Hi, we want to build our own electron beam printer for metal powder: a floor-standing machine for customers who make implants, turbine parts and copper cooling parts. They need parts up to 220 mm across and 350 mm tall, in 0.05 mm layers (our powder recipes are fixed on that), with the bed at up to 1000 °C and at least 5 kW in the beam. One fill of powder has to last a full-height job. Plate, part and powder cake can weigh 250 kg together. They leave at the front on our existing service trolley, whose legs run in under the machine and are 820 mm wide over all and 120 mm high. Operators want to see the bed with their own eyes between layers, and the emitter has to stay under vacuum while the chamber is open.

Customers' rooms allow 2.7 m width, 1.8 m depth and 3.7 m height with the doors shut, counting everything that sticks out, and 5.5 t. At the wall there is 200 V three-phase at 100 A, air at 6 bar and chilled water at 4 bar. X-rays must stay below 1 µSv/h at 100 mm from the outside, and opening the chamber has to cut the high voltage and the drives.

We'll make 12 a year, and I'd like the parts bill to stay near €400,000 a machine. You know us: special machine builders who weld, mill and fold sheet. There's no money for casting patterns, dies or moulds, and the hall crane lifts 2.5 t.

# The design

**What the vacuum and the beam ask for**

The beam needs vacuum, so the largest load in this machine is air. I want a chamber about 1120 wide, 870 deep and 1245 high inside, which gives room for a powder bed with a feeder on either side. The door then seals a field of 1.156 × 1.281 m, and 101 kPa presses on it with 150 kN. The hinges and the bolt never see that force. They only have to carry the door and bring it to its seal.

For the beam I take 60 kV at 100 mA, which is 6 kW. From the middle of the deflection coils to the powder is 874 mm, so reaching the rim of a 250 mm plate takes 8.1° (tan⁻¹ 125/874). A shorter machine would need a steeper beam at the rim. The height limit lets me keep the distance.

**Where things stand**

The column goes on the roof and the stage's lift goes under the floor. I could put the lift inside the chamber and save a moving seal. That would add its 615 mm to the chamber's height, raise the door load by about half, and put rails and screw among hot powder. So the lift stays in air, and a 50 mm shaft passes through the floor inside a welded bellows.

The electrics fill a cabinet about 760 mm wide. Behind the chamber it would bring the depth to about 2.35 m, and 1.8 m is allowed, so it stands on the right. A sheet partition keeps powder and water out of it.

For the powder I compare feed pistons beside the bed with hoppers above the deck. Each piston needs its own cylinder, screw, motor and bellows. A hopper needs a motor too, with a rotary feedthrough, but folded sheet and a fluted roller replace cylinder, screw and bellows, so the parts bill decides for two hoppers. A flute gives 4.7 cm³ and a 260 mm layer takes 2.7 cm³. The surplus falls through slots into two bins. A 350 mm job has 7000 layers and uses 33 litres. The hoppers hold 19.8 litres each. Solid metal needs more, since powder packs to only 55–60 %: a 220 mm part takes 20–22 mm³ per mm along the bed's middle, and the flute gives 17.

**Chamber and door**

A casting would need a pattern, so the chamber is welded from 304 plate: 30 mm walls, and 40 mm roof, floor and door. Taken as a clamped plate without ribs or openings, the back wall sees about 49 MPa (0.35 × 0.101 × (1120/30)²). At 15 mm it would be 197 MPa, practically at yield. The 30 mm also stops 60 kV X-rays. Plates are cut by plasma and edge-milled. Seal faces, grooves and bores are machined after welding, because welding moves them.

The floor has a second duty, since the lift hangs from it. A 40 mm floor alone would bow by about 0.8 mm between its supports at pump-down, which is sixteen layers. Along two ribs 150 mm deep underneath it bows about 0.04 mm. They have to stand in front of the bellows and the lift, so the floor behind them still gives more.

The viewport has a 25 mm pressure glass (about 2.6 MPa: 1.2 × 0.101 × (116/25)²), 30 mm of lead glass outside it and a cheap 3 mm guard glass inside. Between layers the bed is seen through the lower part of the glass, under the raised scatter shield. For melting the shield comes down to 6 mm above the powder, and its collar and the heat shield above it hide the bed, so the glass needs no shutter of its own.

**Stage and job**

A 400 W servo at 3000 rpm gives 1.27 N m. Through 5:1 and a 5 mm ball screw that is 8000 N without losses, and I rate the drive at 5500 N. One motor turn is 1 mm, so a layer is 18° of the motor. The job hangs 105 mm in front of the screw. At 250 kg that is 257 N m on carriages 88 mm apart, about 1.5 kN on each of four that carry 26.5 kN.

The stroke is 422 mm: 400 to build and 22 to sink the job below the deck. Then one M8 screw comes out, and tank, stage and cake slide forward on to the trolley. Nobody digs out the job inside the machine.

At 1000 °C I don't want a water jacket round the tank, because it would chill the job. The tank hangs dry by its flange on two rails and may grow downward. Two 5 mm copper plates under the deck carry the water pipe. They take the tank's radiation and keep the deck cool. The titanium ring round the bed stands on these plates and doesn't touch the deck.

**Column**

The column is a stack of turned rings on 200 mm spigots, held by six tie rods. From below come the deflector, objective lens, corrector, condenser lens, valve and gun. Turned spigots line it up without jigs. Lens yokes are mild steel, nickel-plated. Inside the coils the vacuum tube is alumina, because a metal tube would damp the fast fields. Grid and anode stand 15 mm apart, which is 4 kV/mm. The valve's gate is a 10° wedge, so its O-ring meets the seat only at the end of the stroke. With the chamber open, the air presses it on harder.

**Making and buying**

At twelve a year nearly everything we make has to come from plate, bar, tube and sheet. Covers are 2 mm steel, laser-cut, folded and powder-coated. Frames are sawn square tube, welded. Powder gear is mostly 304, milled, turned or folded. Coils are wound on forms, and a ceramics firm fires the insulator and the liner. I buy pumps, all valves but the column's, bellows, feedthroughs, ball screws, rails, the high-voltage tank and the rack units. All four servos are the same 400 W size, and only the lift's has a brake.

**Order of assembly**

Base first, levelled, then the cage. The chamber is welded, machined and leak-tested, gets shaft and lift from below, and is lowered on to its stand. The deck is built on the bench with tank, spreader and feeders and goes in through the door opening. Shields, hoppers and bins follow, then the column in one lift, pumps and lines, the door, the electrics and the covers.

**Check against the brief**

- Part size: met, with a 250 mm plate and 400 mm of build stroke.
- 0.05 mm layers: the drive resolves them. The plate's tilt at pump-down is to be tested.
- Bed at 1000 °C: to be tested. Black and unshielded it would lose 7.9 kW (149 kW/m² × 0.053 m²), so the shields' heat balance must be worked out first.
- Beam power: 6 kW by rating, but that the gun yields 100 mA has to be tested.
- One fill: met for slender parts, 33 of 39.6 litres. Missed for a solid 220 mm one: it takes up to 42 litres, so flutes and hoppers must grow.
- 250 kg: met by the lift. The tank's rails and the deck, which carry the job on its way out, are to be tested. The three titanium posts under the plate carry about 5 MPa each, and their creep when hot is to be tested; near 1000 °C titanium flows at that stress, and they would have to be molybdenum.
- Trolley: met, 841 mm between the screw heads on the guides, and 128 mm high at the lowest place, under the lift's belt guard.
- View of the bed: met between layers. There is none during melting.
- Emitter under vacuum: the valve does this; its leak rate is to be tested.
- Room: met, about 2420 × 1590 × 3320 mm over hinge screws and door stop.
- Mass: met, 4.9 t.
- Supply: met, about 15 kW from a feed of 34.6 kVA.
- Air and water: not shown. The cylinders' forces at 6 bar and the cooling flow at 4 bar are still to be worked out.
- X-rays: to be tested by survey, above all at the glass and the door joint. The pump elbow's wall is only 4 mm; the dose behind it has to be calculated, and lead added if needed.
- Interlock: two door sensors drop the contactors and the drives' torque; to be tested.
- Crane: met during assembly. The chamber is about 1.6 t of plate, roughly 1.8 t with the lift. The finished machine is too heavy for it and has to leave on skates.
- Parts bill: not costed. Hoppers instead of pistons, welded plate, folded covers and one servo size serve it.

I accept some weak spots. The spreader's rail and screw are reached only after the hoppers come off. Full of copper powder, one weighs about 110 kg; whether our trolley has a lifting bar for it still has to be checked. The guard glass is changed for every job. A bin can hold about 40 kg of copper powder after a tall job, which is too much for one person to lift. That one I don't accept, and the need is missed: before release each bin must become three short ones, one behind the other. Each then weighs about 16 kg after such a job (40/3, and 3 kg of sheet), the outer ones a little more. How their rims lap, so that no powder falls between them and each still comes out at the front, has to be worked out. The model still has the two long bins.

design.py (build123d, millimetres) builds the pieces and their assembly, and ends with product, the parts list, where each made piece names the folder of its shop programs. Its other words: bodies: what moves as one, the first standing still; joins: how the copies of a body hold; joints: a tree, each at 0 in the pose drawn; stops: copies that meet at the end of a range; couples: gears, screws, belts and cables; springs: their two ends; order: each copy with the way it comes from, and how far; show: about six seconds of the product at work; yearly: how many are made in a year; spec: the ratings, loads, sizes and flows of such a product; drives: what moves each axis; tools: tool points with their payload; unit: two parts of one bought reducer or screw; harnesses: wires and cables with their ends, holds and runs, cut to length; fills: oil, gas, sand, potting or vacuum in a vessel, not drawn. Part 1 of 10:

FILE: design.py
"""Electron beam metal powder printer: 6 kW at 60 kV, build space 250 across by 400 high."""

import math
from collections import namedtuple
from functools import cache
from itertools import cycle, pairwise

from build123d import *


# ---- Ways, modes, finishes
XP, XN, YP, YN, UP, DOWN = (1, 0, 0), (-1, 0, 0), (0, 1, 0), (0, -1, 0), (0, 0, 1), (0, 0, -1)
SIDES = (-1, 1)
HERE = Location()
ADD, CUT, KEEP = Mode.ADD, Mode.SUBTRACT, Mode.INTERSECT
STAND, HANG = (Align.CENTER, Align.CENTER, Align.MIN), (Align.CENTER, Align.CENTER, Align.MAX)
STEEL, SHEET_STEEL, STAINLESS, ALUMINIUM = "mild steel S235", "steel DC01", "stainless steel 304", "aluminium 6061-T6"
WHITE, BLACK, GREY = "#dedfe3 paint", "#161616 paint", "#8d9094 paint"
CERAMIC = "white plastic"

# ---- Main sizes
LEFT, RIGHT, BACK = -705, 1580, 1380  # faces of the covers at the sides, of the cage at the back; the cabinet's front is y = 0
SKIRT, TOP = 245, 2245  # lower and upper edge of the covers
SHEET, TRAY, LIP = 2, 25, 28  # thickness of the covers, depth of a panel, width of its return lips
AXIS_Y, BED_Z = 460, 1420  # beam axis behind the front, powder surface above the floor
CHAMBER_X, CHAMBER_Y, CHAMBER_Z = 590, (10, 910), (865, 2190)  # half width, depth and height outside
WALL, SLAB = 30, 40  # chamber walls; roof, floor, front frame and door
AXIS, BED, ROOF = Pos(0, AXIS_Y, 0), Pos(0, AXIS_Y, BED_Z), Pos(0, AXIS_Y, CHAMBER_Z[1])  # datums of lift, powder gear and column

# ---- Screws
PITCH = {3: 0.5, 4: 0.7, 5: 0.8, 6: 1, 8: 1.25, 10: 1.5, 12: 1.75, 16: 2, 20: 2.5, 30: 3.5}
CLEARANCE = {3: 3.4, 4: 4.5, 5: 5.5, 6: 6.6, 8: 9, 10: 11, 12: 13.5, 16: 17.5}
HEADS = {  # across, high, key
    "ISO4762": {3: (5.5, 3, 2.5), 4: (7, 4, 3), 5: (8.5, 5, 4), 6: (10, 6, 5), 8: (13, 8, 6), 10: (16, 10, 8), 12: (18, 12, 10)},
    "ISO7380": {3: (5.7, 1.65, 2), 4: (7.6, 2.2, 2.5), 5: (9.5, 2.75, 3), 6: (10.5, 3.3, 4), 8: (14, 4.4, 5)},
    "ISO4017": {8: (13, 5.3, 0), 10: (16, 6.4, 0), 16: (24, 10, 0)},
    "DIN6921": {6: (10, 6.6, 0)},
}
CAP, BUTTON, HEXAGON, FLANGED = HEADS
BOLT_FLANGE = (14.2, 1.1)
DOWEL_GRIP = 0.03  # a pressed dowel's hole is reamed so much under size
BUSH_GRIP, BEARING_GRIP = 0.04, 0.01  # over size: a bush's outside (r7), a journal in its ball bearing (m5)
BEARING_PLAY = 0.01  # over size: the seat in which a bearing's outer ring slides (H6)
CLINCH_HOLE, CLINCHED = 6.4, ("Monitor housing screw", "Tower front screw", "Tower back screw")  # these hold in self-clinching nuts M5
COLLAR_H = 2  # a collar drawn from 2 mm sheet gives M5 five turns of thread
SCREW_WORDS = {CAP: "Cap screw", BUTTON: "Button screw", HEXAGON: "Hexagon bolt", FLANGED: "Flange bolt"}
# grip: what the screw passes before its thread holds; way: where the head looks; points: under the heads, in each datum of at
Screws = namedtuple("Screws", "kind d length grip way points at", defaults=[(HERE,)])
Pillar = namedtuple("Pillar", "flats length stud hole")


def facing(point, way, x=None):
    """A datum at point, its z along way."""
    return Plane(point, x_dir=x, z_dir=way).location


def grid(xs, ys, zs):
    return [(x, y, z) for x in xs for y in ys for z in zs]


def both(size, centre=0):
    return (centre - size, centre + size)


def circle(d, count, z=0, start=0):
    return [tuple(Vector(d / 2, 0, z).rotate(Axis.Z, start + 360 * k / count)) for k in range(count)]


def in_groove(seal):
    """From the mouth of its groove to the middle of an O-ring (bore, cord)."""
    return Pos(0, 0, -0.3 * seal[1])


def row(pitch, count, centre=0):
    return [centre + pitch * (k - (count - 1) / 2) for k in range(count)]


def radial(angle, d, z):
    """A datum on a cylinder about z, looking outward."""
    return Rot(0, 0, angle) * facing((d / 2, 0, z), XP, YP)


# ---- Bought units, to their makers' sheets
SERVO_SQ, SERVO_BOLTS, SERVO_N, SERVO_T, SERVO_LA = 60, 70, 50, 3, 7.5  # servo motor: square, bolt circle, spigot and its height, flange
SERVO_D, SERVO_E, SERVO_F, SERVO_L, BRAKED_SERVO_L = 14, 30, 5, 100, 136  # shaft, its length and key; case without and with a brake
TURBO_OD, TURBO_TH, TURBO_REC, TURBO_RD, TURBO_PCD, TURBO_BORE = 335, 16, 261, 4.5, 310, 259  # ISO-F250: rim, thickness, recess and its depth, bolt circle, bore
TURBO_H, TURBO_FOOT, TURBO_BX, TURBO_BZ = 420, 290, 173, 286  # turbo pump: length, motor housing, backing flange from the axis and from the inlet
GUN_TURBO_OD, GUN_TURBO_TH, GUN_TURBO_REC, GUN_TURBO_RD, GUN_TURBO_PCD, GUN_TURBO_BORE = 165, 12, 102, 4.5, 145, 100  # ISO-F100
GUN_TURBO_H, GUN_TURBO_FOOT, GUN_TURBO_BX, GUN_TURBO_BZ = 200, 130, 93, 136
SCROLL_L, SCROLL_W, SCROLL_H, SCROLL_INLET, SCROLL_EXHAUST, SCROLL_FX, SCROLL_FY = 480, 330, 380, -173, -96, 240, 231  # scroll pump, its ports and feet
SCROLL_FOOT_T = 16
ANGLE_VALVE_A, ANGLE_VALVE_BODY, ANGLE_VALVE_H = 65, 64, 211  # KF40: axis to each face, body, height
GUN_VALVE_A, GUN_VALVE_BODY, GUN_VALVE_H = 40, 33, 139  # KF16
GAUGE_NECK, GAUGE_D, GAUGE_H = 30, 63, 106
Device = namedtuple("Device", "wide high deep nose shoulder")  # on a 35 mm rail: height of its front, depth of its shoulders
BREAKER, POWER_BREAKER, POLE_PITCH = Device(36, 85, 73, 45, 50), Device(54, 85, 73, 45, 50), 18
CONTACTOR, SUPPLY, SAFETY_RELAY = Device(70, 140, 157, 84, 112), Device(85, 125, 133, 110, 120), Device(85, 100, 120, 80, 100)
PLC, PLC_CPU, SLICE, TERMINALS = Device(380, 100, 82, 50, 72), 90, 20, Device(240, 56, 42, 28, 30)
DRIVE_W, DRIVE_H, DRIVE_D, DRIVE_CASE, DRIVE_HY, DRIVE_SINK = 40, 168, 168, 143, 156, 51  # servo drive: height of its case, holes, heat sink
MAIN_BREAKER_W, MAIN_BREAKER_H, MAIN_BREAKER_D, MAIN_BREAKER_P, MAIN_BREAKER_HY = 76, 130, 70, 25, 90  # pole pitch, holes

# ---- Base and stand
BASE_TUBE, BASE_Z = (140, 8, 18), (100, 240)  # square, wall, corner radius
BASE_HALF, BASE_MID, CAP_T = BASE_TUBE[0] / 2, sum(BASE_Z) / 2, 4
RUNNER_X, REAR_BEAM_Y = (-555, 445, 1515), 1320
RUNNER_L = REAR_BEAM_Y - BASE_HALF - CAP_T
BAY_X = (RUNNER_X[0] + BASE_HALF, RUNNER_X[1] - BASE_HALF)  # the bay that is open in front
BASE_X = (RUNNER_X[0] - BASE_HALF, RUNNER_X[2] + BASE_HALF)
LEFT_RUNNER, MIDDLE_RUNNER, RIGHT_RUNNER = (facing((x, CAP_T, BASE_MID), YP, XP) for x in RUNNER_X)
REAR_BEAM = facing((BASE_X[0] + CAP_T, REAR_BEAM_Y, BASE_MID), XP, YP)
FRONT_BEAM, MIDDLE_BEAM = (facing((RUNNER_X[1] + BASE_HALF, y, BASE_MID), XP, YP) for y in (BASE_HALF, 530))
BEAM_L = RUNNER_X[2] - RUNNER_X[1] - BASE_TUBE[0]
BAY_BEAM = facing((BAY_X[0], 880, BASE_MID), XP, YP)
FEET = [(-562, 65), (443, 65), (588, 65), (1512, 65), (1512, 552), (1512, 1342), (545, 505)]
FEET += [(-562, 860), (-562, 1342), (443, 1342)]
FOOT_THREAD, FOOT_PAD, BOSS_D, BOSS_L = 30, 96, 50, 40
LEG_TUBE, LEG_Y, STAND_BAR_T = (100, 8, 16), (55, 860), 25
LEG_L = CHAMBER_Z[0] - STAND_BAR_T - BASE_Z[1]
STAND_FRONT = LEG_Y[0] - LEG_TUBE[0] / 2
ANCHOR_PAD, ANCHOR_T = facing((BASE_X[1], 118, 158), XP, YP), 12
GUIDE_T, GUIDE_Y, GUIDE_Z = 6, (30, 608), (8, 160)  # guides of the service trolley
PIT_GUARD_Y, PIT_LUG_X, PIT_LUG_Z, PIT_LUG_T = 85, (-470, 330), 204, 6
DOCK_SENSOR = Pos(-53, GUIDE_Y[1] - GUIDE_T, 63)
FLOOR_T = 10  # pump shelf and cabinet floor
FLOOR_Z = BASE_Z[1] + FLOOR_T

# ---- Cage of square tube under the panels
CAGE_TUBE = (40, 5, 7)  # its wall gives the panels' M5 screws one diameter of thread
CAGE_HALF = CAGE_TUBE[0] / 2
CAGE_X = (LEFT + TRAY + CAGE_HALF, 800, RIGHT - TRAY - CAGE_HALF)
CAGE_FRONT, CAGE_REAR = (160, TRAY, 63), BACK - CAGE_HALF
CAGE_L = [CAGE_REAR - CAGE_HALF - y for y in CAGE_FRONT]
CAGE_WIDTH = CAGE_X[2] - CAGE_X[0] + CAGE_TUBE[0]
SILL_Z, HEAD_Z = BASE_Z[1] + CAGE_HALF, TOP - SHEET - CAGE_HALF
LEFT_SILL, MIDDLE_SILL, RIGHT_SILL = (facing((x, y, SILL_Z), YP, XP) for x, y in zip(CAGE_X, CAGE_FRONT))
LEFT_HEAD, MIDDLE_HEAD, RIGHT_HEAD = (facing((x, y, HEAD_Z), YP, XP) for x, y in zip(CAGE_X, CAGE_FRONT))
REAR_SILL, REAR_HEAD = (facing((CAGE_X[0] - CAGE_HALF, CAGE_REAR, z), XP, YP) for z in (SILL_Z, HEAD_Z))
OUTRIGGER = facing((CAGE_X[0] + CAGE_HALF, CAGE_FRONT[0] + CAGE_HALF, SILL_Z), XP, YP)
CABINET_X = (CAGE_X[1] + CAGE_HALF, CAGE_X[2] - CAGE_HALF)
POST_Y = (CAGE_FRONT[2] + CAGE_HALF, 494, 1108, CAGE_REAR)  # posts of the right side
POST_Z, POST_HOLES = (SILL_Z + CAGE_HALF, HEAD_Z - CAGE_HALF), (345, 1130, 1360, 2145)
RACK_Y, SWITCHGEAR_Y = (140, 580), (700, 1300)
TIE_Y = [y for front, rear in (RACK_Y, SWITCHGEAR_Y) for y in (front + CAGE_HALF, rear - CAGE_HALF)]

# ---- Vacuum chamber
INSIDE_X, INSIDE_BACK, INSIDE_Z = CHAMBER_X - WALL, CHAMBER_Y[1] - WALL, (CHAMBER_Z[0] + SLAB, CHAMBER_Z[1] - SLAB)
SHELL_Y = (CHAMBER_Y[0] + SLAB, CHAMBER_Y[1])  # behind the front frame
FRAME_X, OPENING_R, DOOR_CORD, DOOR_SEAL_OUT = 625, 20, 10, 18  # the seal runs this far outside the opening
DOOR_CORD_BORE, DOOR_GROOVE, DOOR_GROOVE_DEEP = 7.5, both(4.5), 7  # the hollow cord stands 3 proud; its groove is 1 narrower, and grips it all round
KEEPER_WAY = (CHAMBER_X + 5, 25, 6)  # floor, half height and corners of the notch
RIB, DOOR_RIB_T = (760, 40, 20), 20
FLOOR_RIB, FLOOR_RIB_X, FLOOR_RIB_Y = (860, 150, 30), sum(BAY_X) / 2, (215, 365)  # with them the vacuum tilts the start plate by less than a layer
RIB_LAND, RIB_LAND_H = (both(FLOOR_RIB[0] / 2 + 5, FLOOR_RIB_X), (FLOOR_RIB_Y[0] - 25, FLOOR_RIB_Y[1] + 25)), 5  # it is left standing when the underside is milled
PUMP_X, PUMP_Y, PUMP_PORT_Z, DUCT = -80, 1150, 1980, (273, 265)
STUB_L, ROUGHING, VENT, GAUGE_PORT, SIGNAL_PORT = 201, (296, 1020), (-400, 1020), (400, 1950), (250, 2080)  # KF40 stubs in the back wall, x and z
FEED_SEAL, FEED_HOLE, FEED_FLANGE, FEED_CIRCLE = (32, 3), 20, (70, 12), 58.7  # all five feedthroughs
COLUMN_SEAL, COLUMN_PILOT = (130, 5), 100
BELLOWS_SEAL, FITTING_SEAL, FITTING_FLATS = (76, 4), (18, 2), 27
BELLOWS_SEAT = AXIS * facing((0, 0, CHAMBER_Z[0]), DOWN)

# ---- Chamber door, hinges and latch
DOOR_FACE, DOOR_RIGHT, DOOR_BOTTOM, CORNER_R = -100, 635, 843, 50
DOOR_X, DOOR_Y, DOOR_R = DOOR_RIGHT - SHEET, (CHAMBER_Y[0] - SLAB, CHAMBER_Y[0]), 10  # the plate behind the cover
COVER_EDGE = -3  # the covers' right flanges end just before the centre strip
DOOR_SWING, HINGE_PIN, HINGE_PIN_FIT, HINGE_BUSH = 100, 20, 20.03, 26
HINGE_PIN_HEAD, HINGE_BUSH_L = (24, 4), 20  # the head lies flush in the upper lug
DRAG_GRIP, DRAG_STUD, DRAG_THREAD_L, DRAG_L = 22, (10, 15), 12.5, (113, 60)  # the drag screws, lower and upper
HINGES = [Pos(-700, -92, z) for z in (1148, 1888)]
KNUCKLE, LUG_Z, BRACKET_Y = 20, (36, 64), (127, 222)  # about the hinge's axis: half width, lugs, web
KNUCKLE_Z = (2 - LUG_Z[0], LUG_Z[0] - 1)  # on its thrust washer
HINGE_BUSH_Z = (KNUCKLE_Z[0], KNUCKLE_Z[1] - HINGE_BUSH_L)
TONGUES = ((98, 32), (57, 30))  # length and half height of the leaves where they show through the cover
LET_IN, LET_IN_PLAY, LET_IN_R = 4, 0.05, 10  # leaves and brackets lie between milled shoulders, which carry the door's weight
LEAF_L, LEAF_SEAT, HINGE_PAD_HALF = 190, DOOR_Y[0] + LET_IN - HINGES[0].position.Y, 75
LEAF_BEDS = [((at.position.X, at.position.X + LEAF_L + LET_IN_R), both(half + LET_IN_PLAY, at.position.Z)) for at, (_, half) in zip(HINGES, TONGUES)]
BRACKET_BED = ((BRACKET_Y[0], BRACKET_Y[1] + 2 * LET_IN_R), both(LUG_Z[1] + LET_IN_PLAY))
STOP_ARM_Z, STOP_PIN = (13, 33), 16
BUFFER_X, BUFFER_D, BUFFER_H, BUFFER_STUD = -78, 22, 20, (6, 18)  # it takes the swinging door's 12 J in 10 mm, with 2.5 kN
BUFFER = facing((BUFFER_X, -KNUCKLE - BUFFER_H, sum(STOP_ARM_Z) / 2), YP)
STOP_PIN_AT = Rot(0, 0, -DOOR_SWING) * Pos(BUFFER_X, STOP_PIN / 2 - KNUCKLE)
COVER_SPACER, COVER_SPACER_Z = Pillar(14, -DOOR_X - LEFT - SHEET, (8, 12), (4, 11)), (1000, 1520, 2080)
HANDLE, HANDLE_W, HANDLE_OUT, HANDLE_FEET = Pos(481, DOOR_FACE, 1275), 24, 68, 275.5
HANDLE_T, HANDLE_EDGE, HANDLE_R, HANDLE_KNEE, HANDLE_END = 16, 4, 80, 262, 290
BACKING_T = 8  # the bar behind the cover that takes the handle's pull
LATCH, LATCH_STROKE, LATCH_TOP = Pos(611, 105, 1148), 25, 67  # where the bolt enters the keeper
BOLT_D, BOLT_L, BOLT_NOSE, BOLT_HOLE = 11.95, 38, 12, (6, 13)
KEEPER_PLAY, DOOR_FLOAT = 1, 1.4  # beside and behind the bolt: its taper draws the door 1.6 into the seal with 310 N, and the vacuum draws it home
DOOR_SEAL_HIGH = DOOR_GROOVE_DEEP + DOOR_FLOAT
LATCH_CYLINDER, LATCH_CYLINDER_H = LATCH * Pos(0, 0, LATCH_TOP), 62
DOOR_SENSORS, DOOR_SENSOR_L = [facing((608, CHAMBER_Y[0] + 1, z), YP) for z in (1900, 1820)], 60

# ---- Viewport; z runs out of the door plate's front
PORT = facing((0, DOOR_Y[0], 1650), YN, XP)
PORT_BORE, PORT_SEAL, PANE_D, PRESSURE_T, LEAD_T, CUSHION_T = 220, (232, 5), 260, 25, 30, 2
PORT_VENT, PORT_VENT_R, PORT_VENT_DEEP = (both(6), both(25, PORT.position.Z - 125)), 5, 1.5  # the air behind the guard glass leaves by this groove
FILTER_D, FILTER_Z, FILTER_PIVOT, FILTER_TAB_T, FILTER_SWING = 385, DOOR_Y[0] - DOOR_FACE + 2, 255, 12, 100  # raised, it rests past centre
FILTER_PIN, FILTER_PIN_R, FILTER_PIN_OUT = (6, 20), 13, 6  # two dowels run in slots of the arm and stop it at both ends
LEVER_STUD, LEVER_FREE = (10, 20), 180  # half a turn of the clamping lever frees the filter
FILTER_PINS = circle(2 * FILTER_PIN_R, 2, FILTER_PIN_OUT - FILTER_PIN[1])
FILTER = PORT * Pos(FILTER_PIVOT, 0, FILTER_Z)
POST_STUD, POST_HOLE = (16, 20), (10, 26)
FILTER_ARM_W, FILTER_LAP, FILTER_LAP_T = 40, 142, 6  # the arm is let into the ring's back from this radius on

# ---- Stage lift under the chamber; heights are above the floor, y is from the beam axis
STAGE_STROKE, LIFT_LEAD, LIFT_RATIO = 422, 5, 5  # 400 to build, and 22 more to sink the job under the deck
LIMIT_TRAVEL, OVERTRAVEL = 2, 5  # beyond each end of that stroke: to the limit sensor, to the stop
STAGE_RANGE = (-STAGE_STROKE - OVERTRAVEL, OVERTRAVEL)
LIFT_X, LIFT_PLATE_T = 125, 25
LIFT_Z = (225, CHAMBER_Z[0] - LIFT_PLATE_T)  # between foot plate and head plate
LIFT_BACK_Y, SADDLE_Y, SADDLE_Z, ARM_Z = (195, 225), (135, 155), (662, 825), (675, 715)
LIFT_SCREW_Y, LIFT_SCREW_L, BELT_CENTRES = 105, 615, 175
LIFT_SCREW = AXIS * Pos(0, LIFT_SCREW_Y, LIFT_Z[0] + 7)  # its shoulder on the FK20 support
LIFT_NUT = AXIS * facing((0, LIFT_SCREW_Y, ARM_Z[1]), DOWN, XP)
GEARBOX, GEARBOX_L = AXIS * facing((0, LIFT_SCREW_Y + BELT_CENTRES, 175), DOWN, XN), 85
LIFT_MOTOR = GEARBOX * Pos(0, 0, -GEARBOX_L)
PULLEY_TEETH, PULLEY_Z = 30, 139  # 5M belt, 15 wide
PULLEY_D = round(5 * PULLEY_TEETH / math.pi - 1.14, 1)
PULLEYS = [AXIS * Pos(0, LIFT_SCREW_Y + y, PULLEY_Z) for y in (0, BELT_CENTRES)]  # on the screw, on the gearbox
LIFT_FLAT, GEARBOX_KEY, GEARBOX_KEY_TOP, SET_SCREW_L = 7.5, (5, 25), 9, 10  # a flat on the screw's end, key DIN 6885 A 5 x 5 x 25
SET_SCREW_TIPS = {17: radial(0, 2 * LIFT_FLAT, 10), 14: radial(180, 2 * GEARBOX_KEY_TOP, 10)}  # by the pulley's bore
RAIL_PITCH, BLOCK_TOP, BLOCK_HOLES = 60, 40, both(17.5)  # size 25 profile rail
LIFT_RAILS = [AXIS * facing((x, LIFT_BACK_Y[0], 535), YN, UP) for x in both(80)]
LIFT_BLOCKS = [rail * Pos(x, 0) for rail in LIFT_RAILS for x in (167, 255)]
NUT_HOLES = (0, 1, 3, 4, 5, 7)  # of eight places on a ball nut's circle
SHAFT, SHAFT_FOOT_T, BELLOWS = (50, 25), 20, (90, 60, 115)
BELLOWS_COLLAR, SHAFT_WIPER, SHAFT_WIPER_Z = (64, SLAB + 13), (58, SHAFT[0], 6), SLAB + 4  # collar and wiper keep spilt powder out of the bellows
BELT_GUARD, BELT_GUARD_SIZE = AXIS * Pos(0, 328, 128) * Rot(90, 0, 0), (192, 266, 72)
STOP_STUD, STOP_THREAD = (16, 10), (8, 12)
LIFT_SENSOR_L, THERMOCOUPLE = 90, AXIS * Pos(0, 0, ARM_Z[1] - 5)
LIFT_SENSORS = [AXIS * facing((42, SADDLE_Y[1] + 1, z), YP) for z in (SADDLE_Z[1] + LIMIT_TRAVEL, SADDLE_Z[0] - STAGE_STROKE - LIMIT_TRAVEL)]

# ---- Deck, tank and stage; z = 0 is the powder surface
DECK_X, DECK_Y, DECK_T, DECK_R = 540, (-225, 400), 20, 10
PILLAR_X, PILLAR_Y = 275, (-200, 195)  # nearly under the hoppers, whose weight then hardly bends the deck
PILLARS, DECK_EYES = grid(both(PILLAR_X), PILLAR_Y, [INSIDE_Z[0] - BED_Z]), grid(both(450), PILLAR_Y, [0])
DECK_PILLAR = Pillar(36, BED_Z - DECK_T - INSIDE_Z[0], (16, 20), (10, 37))
# To unload, the stage is run right down and its one screw is taken out; tank, stage and job then slide out of the door on to the trolley
TANK_BORE, TANK_D, TANK_Z, TANK_FLANGE, TANK_FLAT = 260, 276, (-499, -DECK_T - 1), (330, 12), 160
TANK_COLLAR, TANK_LIP, TANK_NOTCH = (316, (-72, -60)), (244, 4.5), (54, 23)  # for the trolley's fork; carries the stage; lets the shaft out and the key in
JACKET_D, JACKET_T, JACKET_Z = 292, 1.5, (-470, TANK_COLLAR[1][0])
COLD_X, COLD_Y, COLD_T, COLD_BOTTOM, COLD_BORE = 200, 220, 5, -440, 274
COLD_TOP, COLD_BED = COLD_T - DECK_T, (both(COLD_X + 2), (DECK_Y[0] - 2 * DECK_R, COLD_Y + 5))  # the cold plates are let into the deck's underside
DECK_BORE, BED_RING_GAP, BED_RING_TOP = 284, 1, -0.1  # hot, the ring grows 0.8 outward and 0.1 upward
TANK_RAIL_X, TANK_RAIL_Z = (142, TANK_FLAT + 2, 186), (-52, TANK_Z[1] - TANK_FLANGE[1], -DECK_T)  # edge, guide face and back; underside, ledge and top
TANK_SIDES = [BED * Rot(0, 0, 180), BED]
PIPE, PIPE_Y, PIPE_END, PIPE_BEND = (10, 8), 120, CHAMBER_Z[0] - BED_Z - 45, 25
PIPE_X, PIPE_WAY = COLD_X + PIPE[0] / 2, [(PIPE_Y, PIPE_END), (PIPE_Y, -470), (0, -470), (0, -60), (COLD_Y + 30, -60)]  # y, z on either side; it crosses behind the tank
WATER_FEEDS = [AXIS * facing((x, PIPE_Y, CHAMBER_Z[0]), DOWN, YP) for x in both(PIPE_X)]
# A water pipe is welded over the upper walls and the roof, which take what the heat shield gives off
WALL_PIPE_X, WALL_PIPE_TOP, WALL_PIPE_OUT, WALL_PIPE_Y, WALL_PIPE_Z = CHAMBER_X + PIPE[0] / 2, CHAMBER_Z[1] + PIPE[0] / 2, 640, 648, (1900, 1820)  # its ends: inlet, outlet
WALL_PIPE_ARCHES = ((856, 790), (194, 260))  # y on the walls and on the roof
STAGE_D, STAGE_Z, START_PLATE_D, START_PLATE_Z, PLATE_POST = TANK_BORE - 4, (-72, -35), 250, (-10, 0), (16, 32)
POST_CIRCLE, PLATE_SEAT, KEY_HOLE, INSULATION, PROBE_THREAD = 180, -8, 6.5, (244, 20), 10
STAGE_SLOT, STAGE_SEAT, STAGE_WEB, KEY_WAY = SHAFT[0] + 0.1, -56, 13, 18  # the shaft's slot and its roof; the wall that the screw passes, the way to its head
STAGE_RAMP = 3  # behind the shaft the slot's roof rises by this angle: as the tank is drawn out, it lets the stage down on to the lip
POST_SEATS, LEVELLING_SCREW = circle(POST_CIRCLE, 3, PLATE_SEAT - PLATE_POST[1]), (10, 10)  # a key through plate and post turns these, to set the plate level with the comb
ROPE, ROPE_SEAT, ROPE_Z, ROPE_GROOVE = 8, 249, -43, 10
OVERFLOW_X, SPREAD_Y, FENCE_Y = 365, 150, 175
OVERFLOW = (15, SPREAD_Y + 5)  # half sizes of the slots over the bins
BIN, BIN_T = (120, 330, 480), 1.5

# ---- Spreader, parked on the left
SPREADER_STROKE, SPREADER_LEAD, SPREADER_SCREW_L = 820, 20, 920
SPREADER_RAIL_Y, SPREADER_SCREW_Y, SPREADER_SCREW_Z, NUT_HOUSING_X = 285, 360, 28, 20
SPREADER = BED * Pos(-SPREADER_STROKE / 2, 0)
SPREADER_BLOCKS = [SPREADER * Pos(x, SPREADER_RAIL_Y) for x in both(43)]
SPREADER_SCREW = BED * facing((SPREADER_SCREW_L / 2, SPREADER_SCREW_Y, SPREADER_SCREW_Z), XN, YN)  # its shoulder on the BK15 support
FREE_SUPPORT = SPREADER_SCREW * Pos(0, 0, SPREADER_SCREW_L + 4.5)
SPREADER_NUT = SPREADER * facing((NUT_HOUSING_X, SPREADER_SCREW_Y, SPREADER_SCREW_Z), XN, YN)
CARRIAGE_TOP, ARM_X, COMB_T, COMB_GAP, COMB_PITCH, COMB_CLAMP_T, COMB_SCREW_Z = 55, 10, 0.3, 0.1, 6, 4, 27
COMBS = [SPREADER, SPREADER * Rot(0, 0, 180)]  # the teeth of one cover the slits of the other
GUARD_X, GUARD_SKIRT, GUARD_WALL, GUARD_GAP = 520, (225, 28), (255, 38), 2  # y, z of their edges: the arm reaches under the skirt and over the wall
GUARD_T, GUARD_TOP, GUARD_LEDGE, GUARD_LID_L = 4, CARRIAGE_TOP + 7, 24, 346.5
GUARD_LIDS = [BED * Pos(x, 0) for x in row(GUARD_LID_L + 0.25, 3)]
ARM_ROOT_X, ARM_ROOT_Y = 25, (GUARD_SKIRT[0] + SHEET + GUARD_GAP, GUARD_WALL[0] - GUARD_GAP)

# ---- Dosing units and hoppers, about the roller's axis
DOSER_X, DOSER_Z, DOSER_HALF, DOSER_BRACKET_T, ROLLER_D = 300, 100, 35, 15, 40
DOSERS = [BED * Pos(-DOSER_X, 0, DOSER_Z) * Rot(0, 0, 180), BED * Pos(DOSER_X, 0, DOSER_Z)]
ROLLERS = [BED * facing((x, 0, DOSER_Z), YP, XP) for x in both(DOSER_X)]
BRACKET_MID = SPREAD_Y + DOSER_BRACKET_T / 2
DOSER_BORE, BUSH_PILOT, WIPER, WIPER_PRESS = ROLLER_D + 2, 5, (6, 10), 0.5  # no grain wedges in a gap of 1; two felt strips close it
ROLLER_HALF, ROLLER_NECK, WIPER_X = SPREAD_Y - BUSH_PILOT, SPREAD_Y + 7, ROLLER_D / 2 - WIPER_PRESS + WIPER[0] / 2
ROLLER_ENDS = [at * Rot(a, 0, 0) for at in ROLLERS for a in (180, 0)]
HOPPER_Y, HOPPER_FLANGE_T = 140, 6
HOPPER_WALL = [(14, DOSER_HALF + HOPPER_FLANGE_T), (14, 55), (100, 160), (100, 460)]  # x, z of its outside: 20 litres
HOPPER_EAR, HOPPER_PORT, HOPPER_PORT_Y = (60, 60), (14, 14), row(36, 7)  # a hopper is filled outside, and lifted in by its ears
SHUTTER_W, SHUTTER_STROKE = 23.6, 18  # shut, its ports lap the flange by 4 and the first ends 7 inside the hopper
SHUTTERS = [BED * Pos(x, 0, DOSER_Z + HOPPER_WALL[0][1]) for x in both(DOSER_X)]

# ---- Motors outside the walls, with their feedthroughs; z runs out of the wall
WALL_DRIVES = [BED * facing((CHAMBER_X, SPREADER_SCREW_Y, SPREADER_SCREW_Z), XP, YP), *[BED * facing((x, CHAMBER_Y[1] - AXIS_Y, DOSER_Z), YP, XP) for x in both(DOSER_X)]]
LANTERN_H, LANTERN_ROOM, COUPLING, FEED_SHAFT = 145, 120, (32, 40), (-60, 110)
WALL_MOTOR = Pos(0, 0, LANTERN_H) * Rot(0, 180, 0)

# ---- Shields and detector
SHIELD_STROKE, SHIELD_Z, SHIELD_T, SHIELD_HALF, COLLAR_D, YOKE_Z, SHIELD_ROD_Y = 70, 76, 3, 165, 266, (105, 111), 210
HEAT_SHIELD_Z, HEAT_SHIELD_T, HEAT_PLATE_T, CEILING = (120, 560), 1.5, 4, INSIDE_Z[1] - BED_Z
COLLAR_HIGH = 100  # lowered, it leaves no straight line from the bed past the heat shield's lower edge
BEAM_HOLE, DETECTOR_D = 120, (220, 60)  # the beam needs 90 at the heat shield's lid and 48 at the detector; the rest lets the scattered electrons out
HANGERS = grid(both(160), both(160), [CEILING])
HANGER = Pillar(14, CEILING - HEAT_SHIELD_Z[1] - HEAT_PLATE_T, (8, 12), (6, 16))
ROD_GUIDE, GUIDE_ROD_D, STEADY_X = BED * Pos(0, SHIELD_ROD_Y, 300), 15.95, 40  # a second rod keeps the shield from turning
DETECTOR, STANDOFF_L, DETECTOR_T = BED * Pos(0, 0, CEILING), 20, 2
DETECTOR_HOLES = circle(170, 8, start=22.5)

# ---- Beam column; heights are above the chamber roof
COLUMN_D, SPIGOT_D, SPIGOT_H, PILOT_PLAY, COLUMN_FLANGE_D, TIE_CIRCLE = 240, 200, 4, 0.08, 300, 270
COLUMN_BASE_T, HOUSING_H, LENS_H, POLE_T, VALVE_H, GUN_PLATE_T = 30, 150, 140, 20, 75, 25
HOUSING_Z = (COLUMN_BASE_T, COLUMN_BASE_T + HOUSING_H + LENS_H)  # round the deflector, round the correctors
LENS_Z = [z + HOUSING_H for z in HOUSING_Z]  # objective, condenser
VALVE_Z = LENS_Z[1] + LENS_H
GUN_Z = VALVE_Z + VALVE_H
LINER, LINER_Z, LINER_SEAL, COIL_BORE = (60, 52), (10, VALVE_Z + 20), (59, 3), 62
LINER_SEAL_Z = (22, VALVE_Z + 12)
POLE_NOSE = [(COIL_BORE, -75), (74, -75), (96, -60), (96, -SPIGOT_H)]  # it reaches through the coil and leaves a gap of 25
DEFLECTOR, CORRECTOR = (ROOF * Pos(0, 0, z + SPIGOT_H) for z in HOUSING_Z)
FORMER_D, FORMER_H, SADDLE_T, STIGMATOR_FLATS = 72, HOUSING_H - 2 * SPIGOT_H, 6, 84
FORMER_FOOT, FOCUS_SEAT, STIGMATOR_H, FERRITE = (170, 10), 92, 40, (124, 98, 116)
LENS_COIL, FOCUS_COIL, STIGMATOR_COIL, SADDLE_COIL_Z = (184, 97, 90), (FOCUS_SEAT + 20, FOCUS_SEAT + 0.2, 40), (30, 12, 12), (20, 120)
STIGMATOR_Z, ALIGNMENT_Z = FORMER_H - STIGMATOR_H / 2, FORMER_H - 1.5 * STIGMATOR_H
LEAD_ANGLE, SOCKET_THREAD, SOCKET_DEEP, SOCKET_NUT, COIL_LOOM_Z = 30, (16, 1.5), 10, 5, 112  # where the coils' leads leave the column
HOUSING_SOCKET, YOKE_SOCKET = (radial(LEAD_ANGLE, COLUMN_D, z) for z in (HOUSING_H / 2, 100))
COIL_SOCKETS = [ROOF * Pos(0, 0, z) * at for zs in zip(HOUSING_Z, LENS_Z) for z, at in zip(zs, (HOUSING_SOCKET, YOKE_SOCKET))]  # from below
GUN, GUN_TUBE, GUN_H, GUN_SEAL, APERTURE = ROOF * Pos(0, 0, GUN_Z), (220, 200), 240, (222, 4), 16
GATE, GATE_SEAL, GATE_BOSS, GATE_SLOPE, GATE_ROD_Z = (50, 50, 48), (28, 3), (48, 17), 10, -37
GATE_SEAT = Pos(0, 0, -12) * Rot(GATE_SLOPE, 0, 0)  # a wedge: the O-ring meets its seat only in the last 3 of the stroke
GATE_SHUT = Pos(0, 0, -0.1) * GATE_SEAT
GUN_FLANGE_T, GUN_NECK = 22, 14
ACTUATOR_REACH, VALVE_FLAT = 50, 145
ACTUATORS = [ROOF * Pos(0, SHIELD_ROD_Y), GUN * facing((0, VALVE_FLAT, GATE_ROD_Z), YP, XP)]  # of the shield, of the column valve
GUN_PORT, GUN_PORT_TUBE, GUN_PORT_L = GUN * facing((0, 190, 125), YP, XP), (108, 100), 106  # face of the ISO-F100 flange
GUN_GAUGE_ANGLE, WELD_STUB_L = -30, 40
GUN_GAUGE_STUB = GUN * radial(GUN_GAUGE_ANGLE, GUN_TUBE[1] + 2 * WELD_STUB_L, 125) * Rot(180, 0, 0)
GUN_LID, INSULATOR_SEAL = GUN * Pos(0, 0, GUN_H), (102, 4)
ANODE_TIP, GRID_FACE, CATHODE_Z = 75, 90, 130  # anode and grid stand 15 apart, for 60 kV
CATHODE = GUN * Pos(0, 0, CATHODE_Z)  # the cartridge's seat
CARRIER_T, PLUG_TIP, HEATER_PIN_D, HEATER_PIN_X, HEATER_Z = 15, -99.5, 2.5, 4, (-34, -31)
INSULATOR_FLOOR, FEED_PIN_D, FEED_PIN_TIP, FEED_PIN_HOLE, BRAZE_GAP = (-120, -100), 4, 9, 11, 0.1  # the closed floor and its brazed pins are the vacuum wall
FEED_PINS = [*grid(both(HEATER_PIN_X), [0], [0]), (0, 11.5, 0)]  # two for the heater, one for the grid
FEED_PIN_DROPS = (0, 0, 4)  # the grid's pin reaches into the carrier
CATHODE_SIDES, CRYSTAL_SHANK, PLUG_SOCKET = [CATHODE, CATHODE * Rot(0, 0, 180)], 2, (4.5, 12)
CATHODE_PILOT, CATHODE_FLANGE = 16, (44, 4)
COLUMN_EYES, PRY_SLOT = circle(205, 3, GUN_PLATE_T, 30), (134, 16)
LOOP_SEAT, LOOP_STEP = 236, 55  # a cooling pipe is soldered round each lens, and round the gun's neck
LOOP_STRAIGHT, LOOP_BEND, LOOP_TAIL, LOOP_END = 25, 25, 15, 185  # from its turn to the two tails: straight, bend, half distance, reach
LOOP_R = (LOOP_SEAT + 0.1 + PIPE[0]) / 2  # with the solder's gap
LOOP_KNEE = math.sqrt((LOOP_R + LOOP_BEND) ** 2 + LOOP_STRAIGHT ** 2 - (LOOP_TAIL + LOOP_BEND) ** 2)
LOOP_GAP = math.degrees(math.atan(LOOP_STRAIGHT / (LOOP_R + LOOP_BEND)) + math.atan((LOOP_TAIL + LOOP_BEND) / LOOP_KNEE))
LOOPS = [ROOF * Pos(0, 0, z + LOOP_STEP - PIPE[0] / 2) * Rot(0, 0, -LEAD_ANGLE) for z in LENS_Z]
LOOPS += [GUN_LID * Pos(0, 0, -GUN_FLANGE_T - PIPE[0] / 2)]

# ---- Pumps and vacuum lines behind the chamber
KF40, KF16, SEAL_GAP = (55, 44.5, 41.2, 40), (30, 20, 17.2, 16), 4  # rim, tube, recess, bore; a centring ring parts the faces
PUMP_GATE_FACE, PUMP_GATE_STROKE, PUMP_GATE_BONNET, PUMP_GATE_PISTON = 100, 270, 470, (63, 510, 530)  # piston: bore, from, to
PUMP_FLANGE = Pos(PUMP_X, PUMP_Y, 1768)  # ISO-F250
PUMP_GATE = PUMP_FLANGE * Pos(0, 0, -SEAL_GAP - PUMP_GATE_FACE) * Rot(0, 0, -90)
TURBO = PUMP_FLANGE * facing((0, 0, -2 * SEAL_GAP - PUMP_GATE_FACE), DOWN, XP)
GUN_TURBO = GUN_PORT * Pos(0, 0, SEAL_GAP)
FORELINE_X = PUMP_X + TURBO_BX + SEAL_GAP + ANGLE_VALVE_A
FORELINE_TOP = TURBO.position.Z - TURBO_BZ - ANGLE_VALVE_A - SEAL_GAP
FLEX_L, STUB_SEAT, MANIFOLD_HALF, GUN_BRANCH_Z = 130, 5, 30, 1180
FLEX_Z = FLOOR_Z + SCROLL_H + SEAL_GAP
DUST_FILTER_Z, DUST_FILTER_D, DUST_FILTER_L = FLEX_Z + FLEX_L + SEAL_GAP, 140, 160  # all that the scroll pump draws passes it
FORELINE_BOTTOM, BRANCH = DUST_FILTER_Z + DUST_FILTER_L + SEAL_GAP, MANIFOLD_HALF - STUB_SEAT + WELD_STUB_L
FORELINE = Pos(FORELINE_X, PUMP_Y)
FORELINE_STUBS = [facing((0, 0, FORELINE_TOP), DOWN, YP), facing((0, 0, FORELINE_BOTTOM), UP, YP), facing((BRANCH, 0, ROUGHING[1]), XN, YP)]
GUN_BRANCH, GAUGE_BRANCH = facing((0, -BRANCH, GUN_BRANCH_Z), YP, XP), facing((BRANCH, 0, GUN_BRANCH_Z), XN, YP)
GUN_VALVE = FORELINE * facing((0, -BRANCH - SEAL_GAP - GUN_VALVE_A, GUN_BRANCH_Z + GUN_VALVE_A), DOWN, YP)  # shut while the chamber is roughed, it keeps the air out of the gun
CHAMBER_STUBS = [facing((x, INSIDE_BACK + STUB_L, z), YN, UP) for x, z in (ROUGHING, VENT, GAUGE_PORT, SIGNAL_PORT)]
SCROLL = Pos(FORELINE_X + SCROLL_INLET, PUMP_Y, FLOOR_Z) * Rot(0, 0, 180)
EXHAUST_RISE, NOZZLE_TUBE, NOZZLE_NECK, NOZZLE_BEND, NOZZLE_REACH = 20, (25, 22), 20, 32, 80  # the exhaust flange stands above the inlet's
EXHAUST_NOZZLE = SCROLL * Pos(SCROLL_EXHAUST, 0, SCROLL_H + EXHAUST_RISE + SEAL_GAP) * Rot(0, 0, 125)
NOZZLE_MOUTH = facing((NOZZLE_REACH, 0, NOZZLE_NECK + NOZZLE_BEND), XP)
GUN_BACKING = GUN_TURBO * facing((GUN_TURBO_BX, 0, GUN_TURBO_BZ), XN, YN)
ACROSS_SEAL, MID_SEAL = Pos(0, 0, -SEAL_GAP) * Rot(180, 0, 0), Pos(0, 0, -SEAL_GAP / 2)  # from a flange to its mate, to its ring
# foreline, roughing, vent
ANGLE_VALVES = [FORELINE * facing((0, 0, FORELINE_TOP + SEAL_GAP), UP, XN), FORELINE * facing((BRANCH + SEAL_GAP, 0, ROUGHING[1]), XP, YN), CHAMBER_STUBS[1] * ACROSS_SEAL * Rot(0, 0, 180)]
VENT_FILTER = ANGLE_VALVES[2] * facing((ANGLE_VALVE_A + SEAL_GAP, 0, ANGLE_VALVE_A), XP, UP)
KF40_JOINTS = [at * MID_SEAL for at in (*[FORELINE * stub for stub in FORELINE_STUBS], *[stub * Rot(0, 0, 90) for stub in CHAMBER_STUBS],
                                        TURBO * facing((TURBO_BX, 0, TURBO_BZ), XN, YN), FORELINE * facing((0, 0, FLEX_Z), UP, XP), GUN_GAUGE_STUB,
                                        FORELINE * GAUGE_BRANCH, VENT_FILTER, Pos(EXHAUST_NOZZLE.position), FORELINE * Pos(0, 0, DUST_FILTER_Z))]
KF16_JOINTS = [at * MID_SEAL for at in (FORELINE * GUN_BRANCH, GUN_BACKING, GUN_VALVE)]
KF40_HALVES, KF16_HALVES = ([at * Rot(0, 0, a) for at in joints for a in (0, 180)] for joints in (KF40_JOINTS, KF16_JOINTS))
CLAMP_LUG = 12.5  # from a flange's rim to its clamp's screws
GAUGES = [stub * ACROSS_SEAL for stub in (CHAMBER_STUBS[2], GUN_GAUGE_STUB, FORELINE * GAUGE_BRANCH)]

# ---- Lower cover, centre strip and panels
APRON_FACE, APRON_Z = -70, (247, 835)
APRON_RAIL, APRON_RAIL_Z = 25, (330, 760)
STRIP_X, POCKET_RIGHT, POCKET_Z, POCKET_DEEP, POCKET_R = (639, CAGE_X[1] + CAGE_HALF), 777, (1085, 1244), 177, 16
STOP_BUTTON = facing((sum(STRIP_X) / 2, 0, 1425), YN, XP)
HALF_PANEL, PANEL_Z = 985, (SKIRT, 1260)  # the split panels of the right side leave a recess for the hand
GRIP_BACK = PANEL_Z[1] - PANEL_Z[0] - HALF_PANEL - SHEET  # an upstand of the lower panel closes it
FRONT_PANEL_Y, REAR_PANEL_Y = (POST_Y[0] - CAGE_HALF, POST_Y[1] + CAGE_HALF), (POST_Y[2] - CAGE_HALF, BACK)
HINGE_GAP, HINGE_OUT, HINGE_L = 6, 3, 65  # flush hinges: the hood's stand out of their seam, the doors' lie sunk in theirs
HOOD_SWING, CABINET_SWING, SIDE_SWING = 191, 113, 127  # each opens until it meets its neighbour
SIDE_DOOR_Y = (FRONT_PANEL_Y[1] + 4, REAR_PANEL_Y[0] - HINGE_GAP)
SIDE_DOOR = Pos(RIGHT, sum(SIDE_DOOR_Y) / 2, SKIRT) * Rot(0, 0, 90)
CABINET_DOOR_X, CABINET_DOOR_EDGE = STRIP_X[1] + 4, FRONT_PANEL_Y[0] - HINGE_GAP
JAMB, GASKET_W, GASKET_T, GASKET_GAP = (30, 10), 12, 8, 6  # both doors lap a rebate all round, and press their edges 2 into its foam
JAMB_FACE = CAGE_FRONT[1] + CAGE_TUBE[0] - JAMB[1]  # behind the cabinet door's free edge
SIDE_DOOR_DEEP, SIDE_GASKET_W, SIDE_GASKET_T = 21, 20, 6
CABINET_HINGES, SIDE_HINGES = ([Pos(RIGHT - HINGE_OUT, y - HINGE_GAP / 2, z + up) for z in PANEL_Z for up in (120, HALF_PANEL - 120)] for y in (FRONT_PANEL_Y[0], REAR_PANEL_Y[0]))
LOCKS, LOCK_DEPTH, TONGUE_T = [facing((881, 0, 1080), YN, XP), facing((RIGHT, 578, 1162), XP, YP)], TRAY + CAGE_TUBE[0], 6
TONGUE_RAMP = 18  # its leading edge slopes by this angle, and draws the door 2.6 on to its gasket
LEFT_PANEL_W, REAR_PANEL_W, PANEL_SCREW_Z = 608, 748, (18, TOP - SKIRT - 18)
LEFT_PANELS = [Pos(LEFT, y, SKIRT) * Rot(0, 0, -90) for y in row(LEFT_PANEL_W + 2, 2, 771)]
REAR_PANELS = [Pos(x, BACK + TRAY, SKIRT) * Rot(0, 0, 180) for x in row(REAR_PANEL_W + 2, 3, 421)]
FAN_AT, VENT_AT = [facing((x, SHEET, 1730), YP, XP) for x in both(190)], facing((0, SHEET, 260), YP, XP)  # on a rear panel
FANS = [panel * at for panel in REAR_PANELS[::2] for at in FAN_AT]
# Two filter fans blow 350 m3/h inward: 2 kW of loss warm the cabinet by 13 K, and it stays above the room's pressure
FAN_SIZE, VENT_SIZE = (255, 224, 40), (323, 292, 20)  # grille, cut-out, depth of the frame behind the sheet
AIR_FILTERS = [panel * VENT_AT for panel in REAR_PANELS[::2]]
LAMP, LAMP_D, LAMP_BASE, LAMP_TIER, LAMP_CORE, LAMP_BUZZER = Pos(1442, 120, TOP), 70, 81, 41, 30, 46

# ---- Console in the cabinet door, about its middle
CONSOLE, CONSOLE_HALF, CONSOLE_BACK, CONSOLE_Z = Pos(1192, 0, 0), 264.5, 58, (850, 1510)
SCREEN_OPENING, FLAP_OPENING, BUTTON_Z = (1133, 1497), (892, 1096), 1113
MONITOR_W, MONITOR_Z, MONITOR_OUT = 518, (1182, 1492), 15
MONITOR = CONSOLE * Pos(0, -MONITOR_OUT, MONITOR_Z[0])
SCREEN = MONITOR * facing((0, 0, (MONITOR_Z[1] - MONITOR_Z[0]) / 2), YN, XP)
FLAP_SIZE, FLAP_PIVOT, FLAP_SWING, STAY_R, CHEEK_T = (516, 171, 22), 11, 90, 32, 3
FLAP = CONSOLE * Pos(0, 0, 897)
FLAP_AXIS = FLAP * facing((0, FLAP_PIVOT, FLAP_PIVOT), XP, YP)
KEYBOARD = FLAP * facing((0, SHEET, 88), YP, XN)
FLAP_END = FLAP_SIZE[0] / 2 + CHEEK_T + 0.5  # inner faces of the pivot blocks
STAY_PIN = Rot(0, 0, 45) * Pos(STAY_R, 0)
CONSOLE_BOX_HALF, CONSOLE_RAIL_T, CONSOLE_RAIL_Z = 288, 8, (CONSOLE_Z[0] - 15, CONSOLE_Z[1] + 15)
USB_PORTS, CONSOLE_BUTTONS = ([facing((x, 0, BUTTON_Z), YN, XP) for x in xs] for xs in ((972, 1020), (1342, 1385, 1423)))
USB_DEEP, BUTTON_DEEP, LEAD_SLOT = 24, 26, 26  # their leads go straight back through slots in the console box

# ---- Tower round the column
TOWER_FRONT, TOWER_NOSE, TOWER_X, TOWER_KINK, TOWER_SEAM = 20, 236, 335, 340, 373
TOWER_BACK, TOWER_REAR_KINK = 2 * AXIS_Y - TOWER_FRONT, 2 * AXIS_Y - TOWER_KINK  # the back mirrors the front

TOWER_Z, HOOD_Z, BROW_R = (TOP + 4, 3320), 2933, 130
HOOD_EDGE = TOWER_SEAM - HINGE_GAP
HOOD_TONGUE = [(225, HOOD_EDGE), (100, 600)]  # the hood's roof reaches over the gun, so that plug and cathode lift straight out
HOOD_SWITCH = facing((17 - TOWER_X, TOWER_SEAM, 3040), YP, XP)
HOOD_HINGES = [Pos(TOWER_X + HINGE_OUT, TOWER_SEAM - HINGE_GAP / 2, z) for z in (3027, 3215)]
TOWER_PILLARS = [(s * x, y) for s in SIDES for x, y in ((233, 90), (308, 540), (233, 830))]
TOWER_PILLAR = Pillar(24, TOP - SHEET - CHAMBER_Z[1], (10, 15), (8, 19))

# ---- Rack, high-voltage tank, switchgear and service plate in the cabinet
RACK_X, RACK_HALF, RACK_HOLE, RACK_Z, RACK_U, ANGLE = 1165, 265, 32.5, 320, 44.45, (40, 6)  # 19 inch rack to IEC 60297: 450 clear, holes 465 apart
RACK_EDGE = 6.35  # from the line between two units to the nearest holes
SLIDE, RACK_DEEP = (60, 30, 3), 420  # the angle that a unit lies on; a unit behind its front
RACK_UNITS = {"High-voltage inverter": (0, 6), "Backup supply": (6, 4), "Lens supply": (10, 4), "Deflection amplifier": (14, 6),
              "Scan generator": (20, 4), "Computer": (24, 4), "Turbo controller": (28, 4)}  # first unit, units high
RACK = {name: Pos(RACK_X, RACK_Y[0], RACK_Z + RACK_U * first) for name, (first, _) in RACK_UNITS.items()}
HV_TANK, HV_TANK_SIZE, HV_SOCKET, HV_BOX = Pos(1020, 1000, FLOOR_Z), (340, 560, 800), (-75, -170), ((20, 140), (-200, -80), 70)
HV_PLUG, HV_ELBOW = GUN_LID * Pos(0, 0, GUN_PLATE_T), radial(90, 220, 60)
SWITCHGEAR_X, SWITCHGEAR_T = 1250, 5
SWITCHGEAR = facing((SWITCHGEAR_X + SWITCHGEAR_T, sum(SWITCHGEAR_Y) / 2, 1350), XP, YP)  # x runs to the rear, y up
ROW_X, DIN_RAIL_L, END_CLAMP_W = 30, 400, 8
DIN_RAILS = [SWITCHGEAR * Pos(ROW_X, y) for y in (300, 45, -230, -485)]
DIN_ROWS = [[device.wide for device in devices] for devices in ([PLC], [CONTACTOR, SAFETY_RELAY, SUPPLY], [CONTACTOR, CONTACTOR, TERMINALS], [POWER_BREAKER] * 2 + [BREAKER] * 6)]
ON_RAIL = [[rail * Pos(sum(ws[:n]) + w / 2 - sum(ws) / 2, 0, 2) for n, w in enumerate(ws)] for rail, ws in zip(DIN_RAILS, DIN_ROWS)]
(CONTROLLER,), (GUARD_CONTACTOR, SAFETY, CONTROL_SUPPLY), (*CONTACTORS, TERMINAL_ROW), BREAKERS = ON_RAIL
CONTACTORS += [GUARD_CONTACTOR]
BUSBAR, BUSBAR_FEED, BREAKER_ENTRY = DIN_RAILS[3] * Pos(0, -BREAKER.high / 2, 2), (54, 45), 30
DUCT_SIZE, DUCT_T, DUCT_SLOT, DUCT_PITCH, DUCT_L, RISER_L = (60, 80), 1.5, 14, 20, 440, 1100
DUCT_Y, RISER_X = (420, 180, -90, -370), ROW_X - (DUCT_L + DUCT_SIZE[0]) / 2
DUCTS, RISER = [SWITCHGEAR * Pos(ROW_X, y) for y in DUCT_Y], SWITCHGEAR * Pos(RISER_X, 150) * Rot(0, 0, 90)
SERVO_DRIVES = [SWITCHGEAR * Pos(x, 600) for x in row(60, 4, -30)]  # stage, spreader, left and right roller
MAIN_BREAKER, EARTH_BAR, EARTH_HOLES = SWITCHGEAR * Pos(240, -590), SWITCHGEAR * Pos(-90, -690), row(30, 8)
EARTH_BAR_T = 10
BOARD, BOARD_SIZE, BOARD_SOCKETS = SWITCHGEAR * Pos(180, 560, 10), (120, 80, 1.6), {"J1": (-38, -30), "J2": (38, -30), "J3": (38, 30)}
BOARD_HOLES = grid(both(55), both(35), [0])
BOARD_NETS = {"J1": ("FUSED", "+24V", "0V", "VALVE_OPEN", "WATER_OK", "VACUUM_OK"), "J2": ("DOOR_OK", "STOP_OK", "SAFE_24V", "HV_ON"), "J3": ("0V", "BEAM_FREE")}
SERVICE_HALF, SERVICE_T = (140, 380), 5
SERVICE = facing((CAGE_X[1] - CAGE_HALF - SERVICE_HALF[0], CAGE_REAR + 10, POST_Z[0] + SERVICE_HALF[1]), YP, XN)  # its outer face
ISOLATOR, POWER_GLAND, AIR_UNIT = SERVICE * Pos(65, 260), SERVICE * Pos(-60, 295), SERVICE * Pos(0, -260, -SERVICE_T)
MAINS_BOX, MAINS_BOX_Z, MAINS_BOX_R = ((-195, 65), (-90, 135)), (-SERVICE_T - 190, -SERVICE_T), 6  # the isolator's sealed case, about its shaft
FEED_Y, FEED_Z = 1310, 875  # a sheathed cable leaves the case here for the cabinet
FEED_GLAND = facing((ISOLATOR.position.X - MAINS_BOX[0][0], FEED_Y, FEED_Z), XP, UP)
EXHAUST_GLAND = SERVICE * Pos(-80, -260)
GLANDS, GLAND_WALLS = [POWER_GLAND, EXHAUST_GLAND, FEED_GLAND], (SERVICE_T + SHEET, SERVICE_T, SHEET)
WATER_MANIFOLDS, MANIFOLD_SIZE, MANIFOLD_PORTS = [SERVICE * Pos(x, 60, -SERVICE_T) for x in both(55)], (40, 180, 50), row(45, 3, 15)  # return, supply
GALLERY, G_QUARTER, G_HALF = (11.8, 130), (13.16, 1.337), (20.96, 1.814)  # pipe threads to ISO 228
VALVE_ISLAND, ISLAND_VALVES, ISLAND_END = SERVICE * Pos(0, -120, -SERVICE_T), row(20, 8), 90

# ---- Partition between the chamber's bay and the cabinet; openings are y, z
PARTITION_X, PARTITION_STEP = 844, (789, 150)
CABLE_WINDOW, MOTOR_WINDOW = ((578, 782), (800, TOP)), ((755, 925), (1380, 1516))
PARTITION_NOTCHES = [((FEED_Y - 19, BACK), both(19, FEED_Z)), ((1312, BACK), both(12, 2190))]  # for the mains and the fans' leads
CURTAIN, CURTAIN_SLOTS = ((560, 945), (780, POST_Z[1])), [((540, 781), (2117, 2131)), ((664, 740), (2117, 2174))]  # for the cable ladder and what lies on it
CURTAIN_HOLES, CURTAIN_SLIT = [(668, 880, 34), (667, 1120, 34), (745, 1329, 26), (694, 1488, 56), (719, 1617, 22), (659, 1698, 22)], (40, 1)

# ---- Cable ladders: x runs along one, z out of the face that the cables lie on
Ladder = namedtuple("Ladder", "length wide flange first rungs")
UPRIGHT_LADDER, TOP_LADDER = Ladder(POST_Z[1] - POST_Z[0], 200, 20, 20, 14), Ladder(410, 200, 12, 10, 4)
TOWER_LADDER, NARROW_LADDER = Ladder(670, 200, 12, 10, 6), Ladder(604, 120, 12, 49, 5)
RUNG, RUNG_PITCH, LADDER_RAIL, TIE_HOLE, TIE_PITCH, TRUNK_Y, TOWER_LADDER_X = 20, 130, 14, 8, 12, 672, 185
CROSS_SHIFT = RACK_Y[1] + TOP_LADDER.wide / 2 - TRUNK_Y  # the cross ladder lies against the rack
GAP_X = CAGE_X[1] - CAGE_HALF  # the cage's face toward the chamber
SIDE_X, SIDE_Y, RACK_LADDER_Z = GAP_X - NARROW_LADDER.flange, (608, 1364), 456
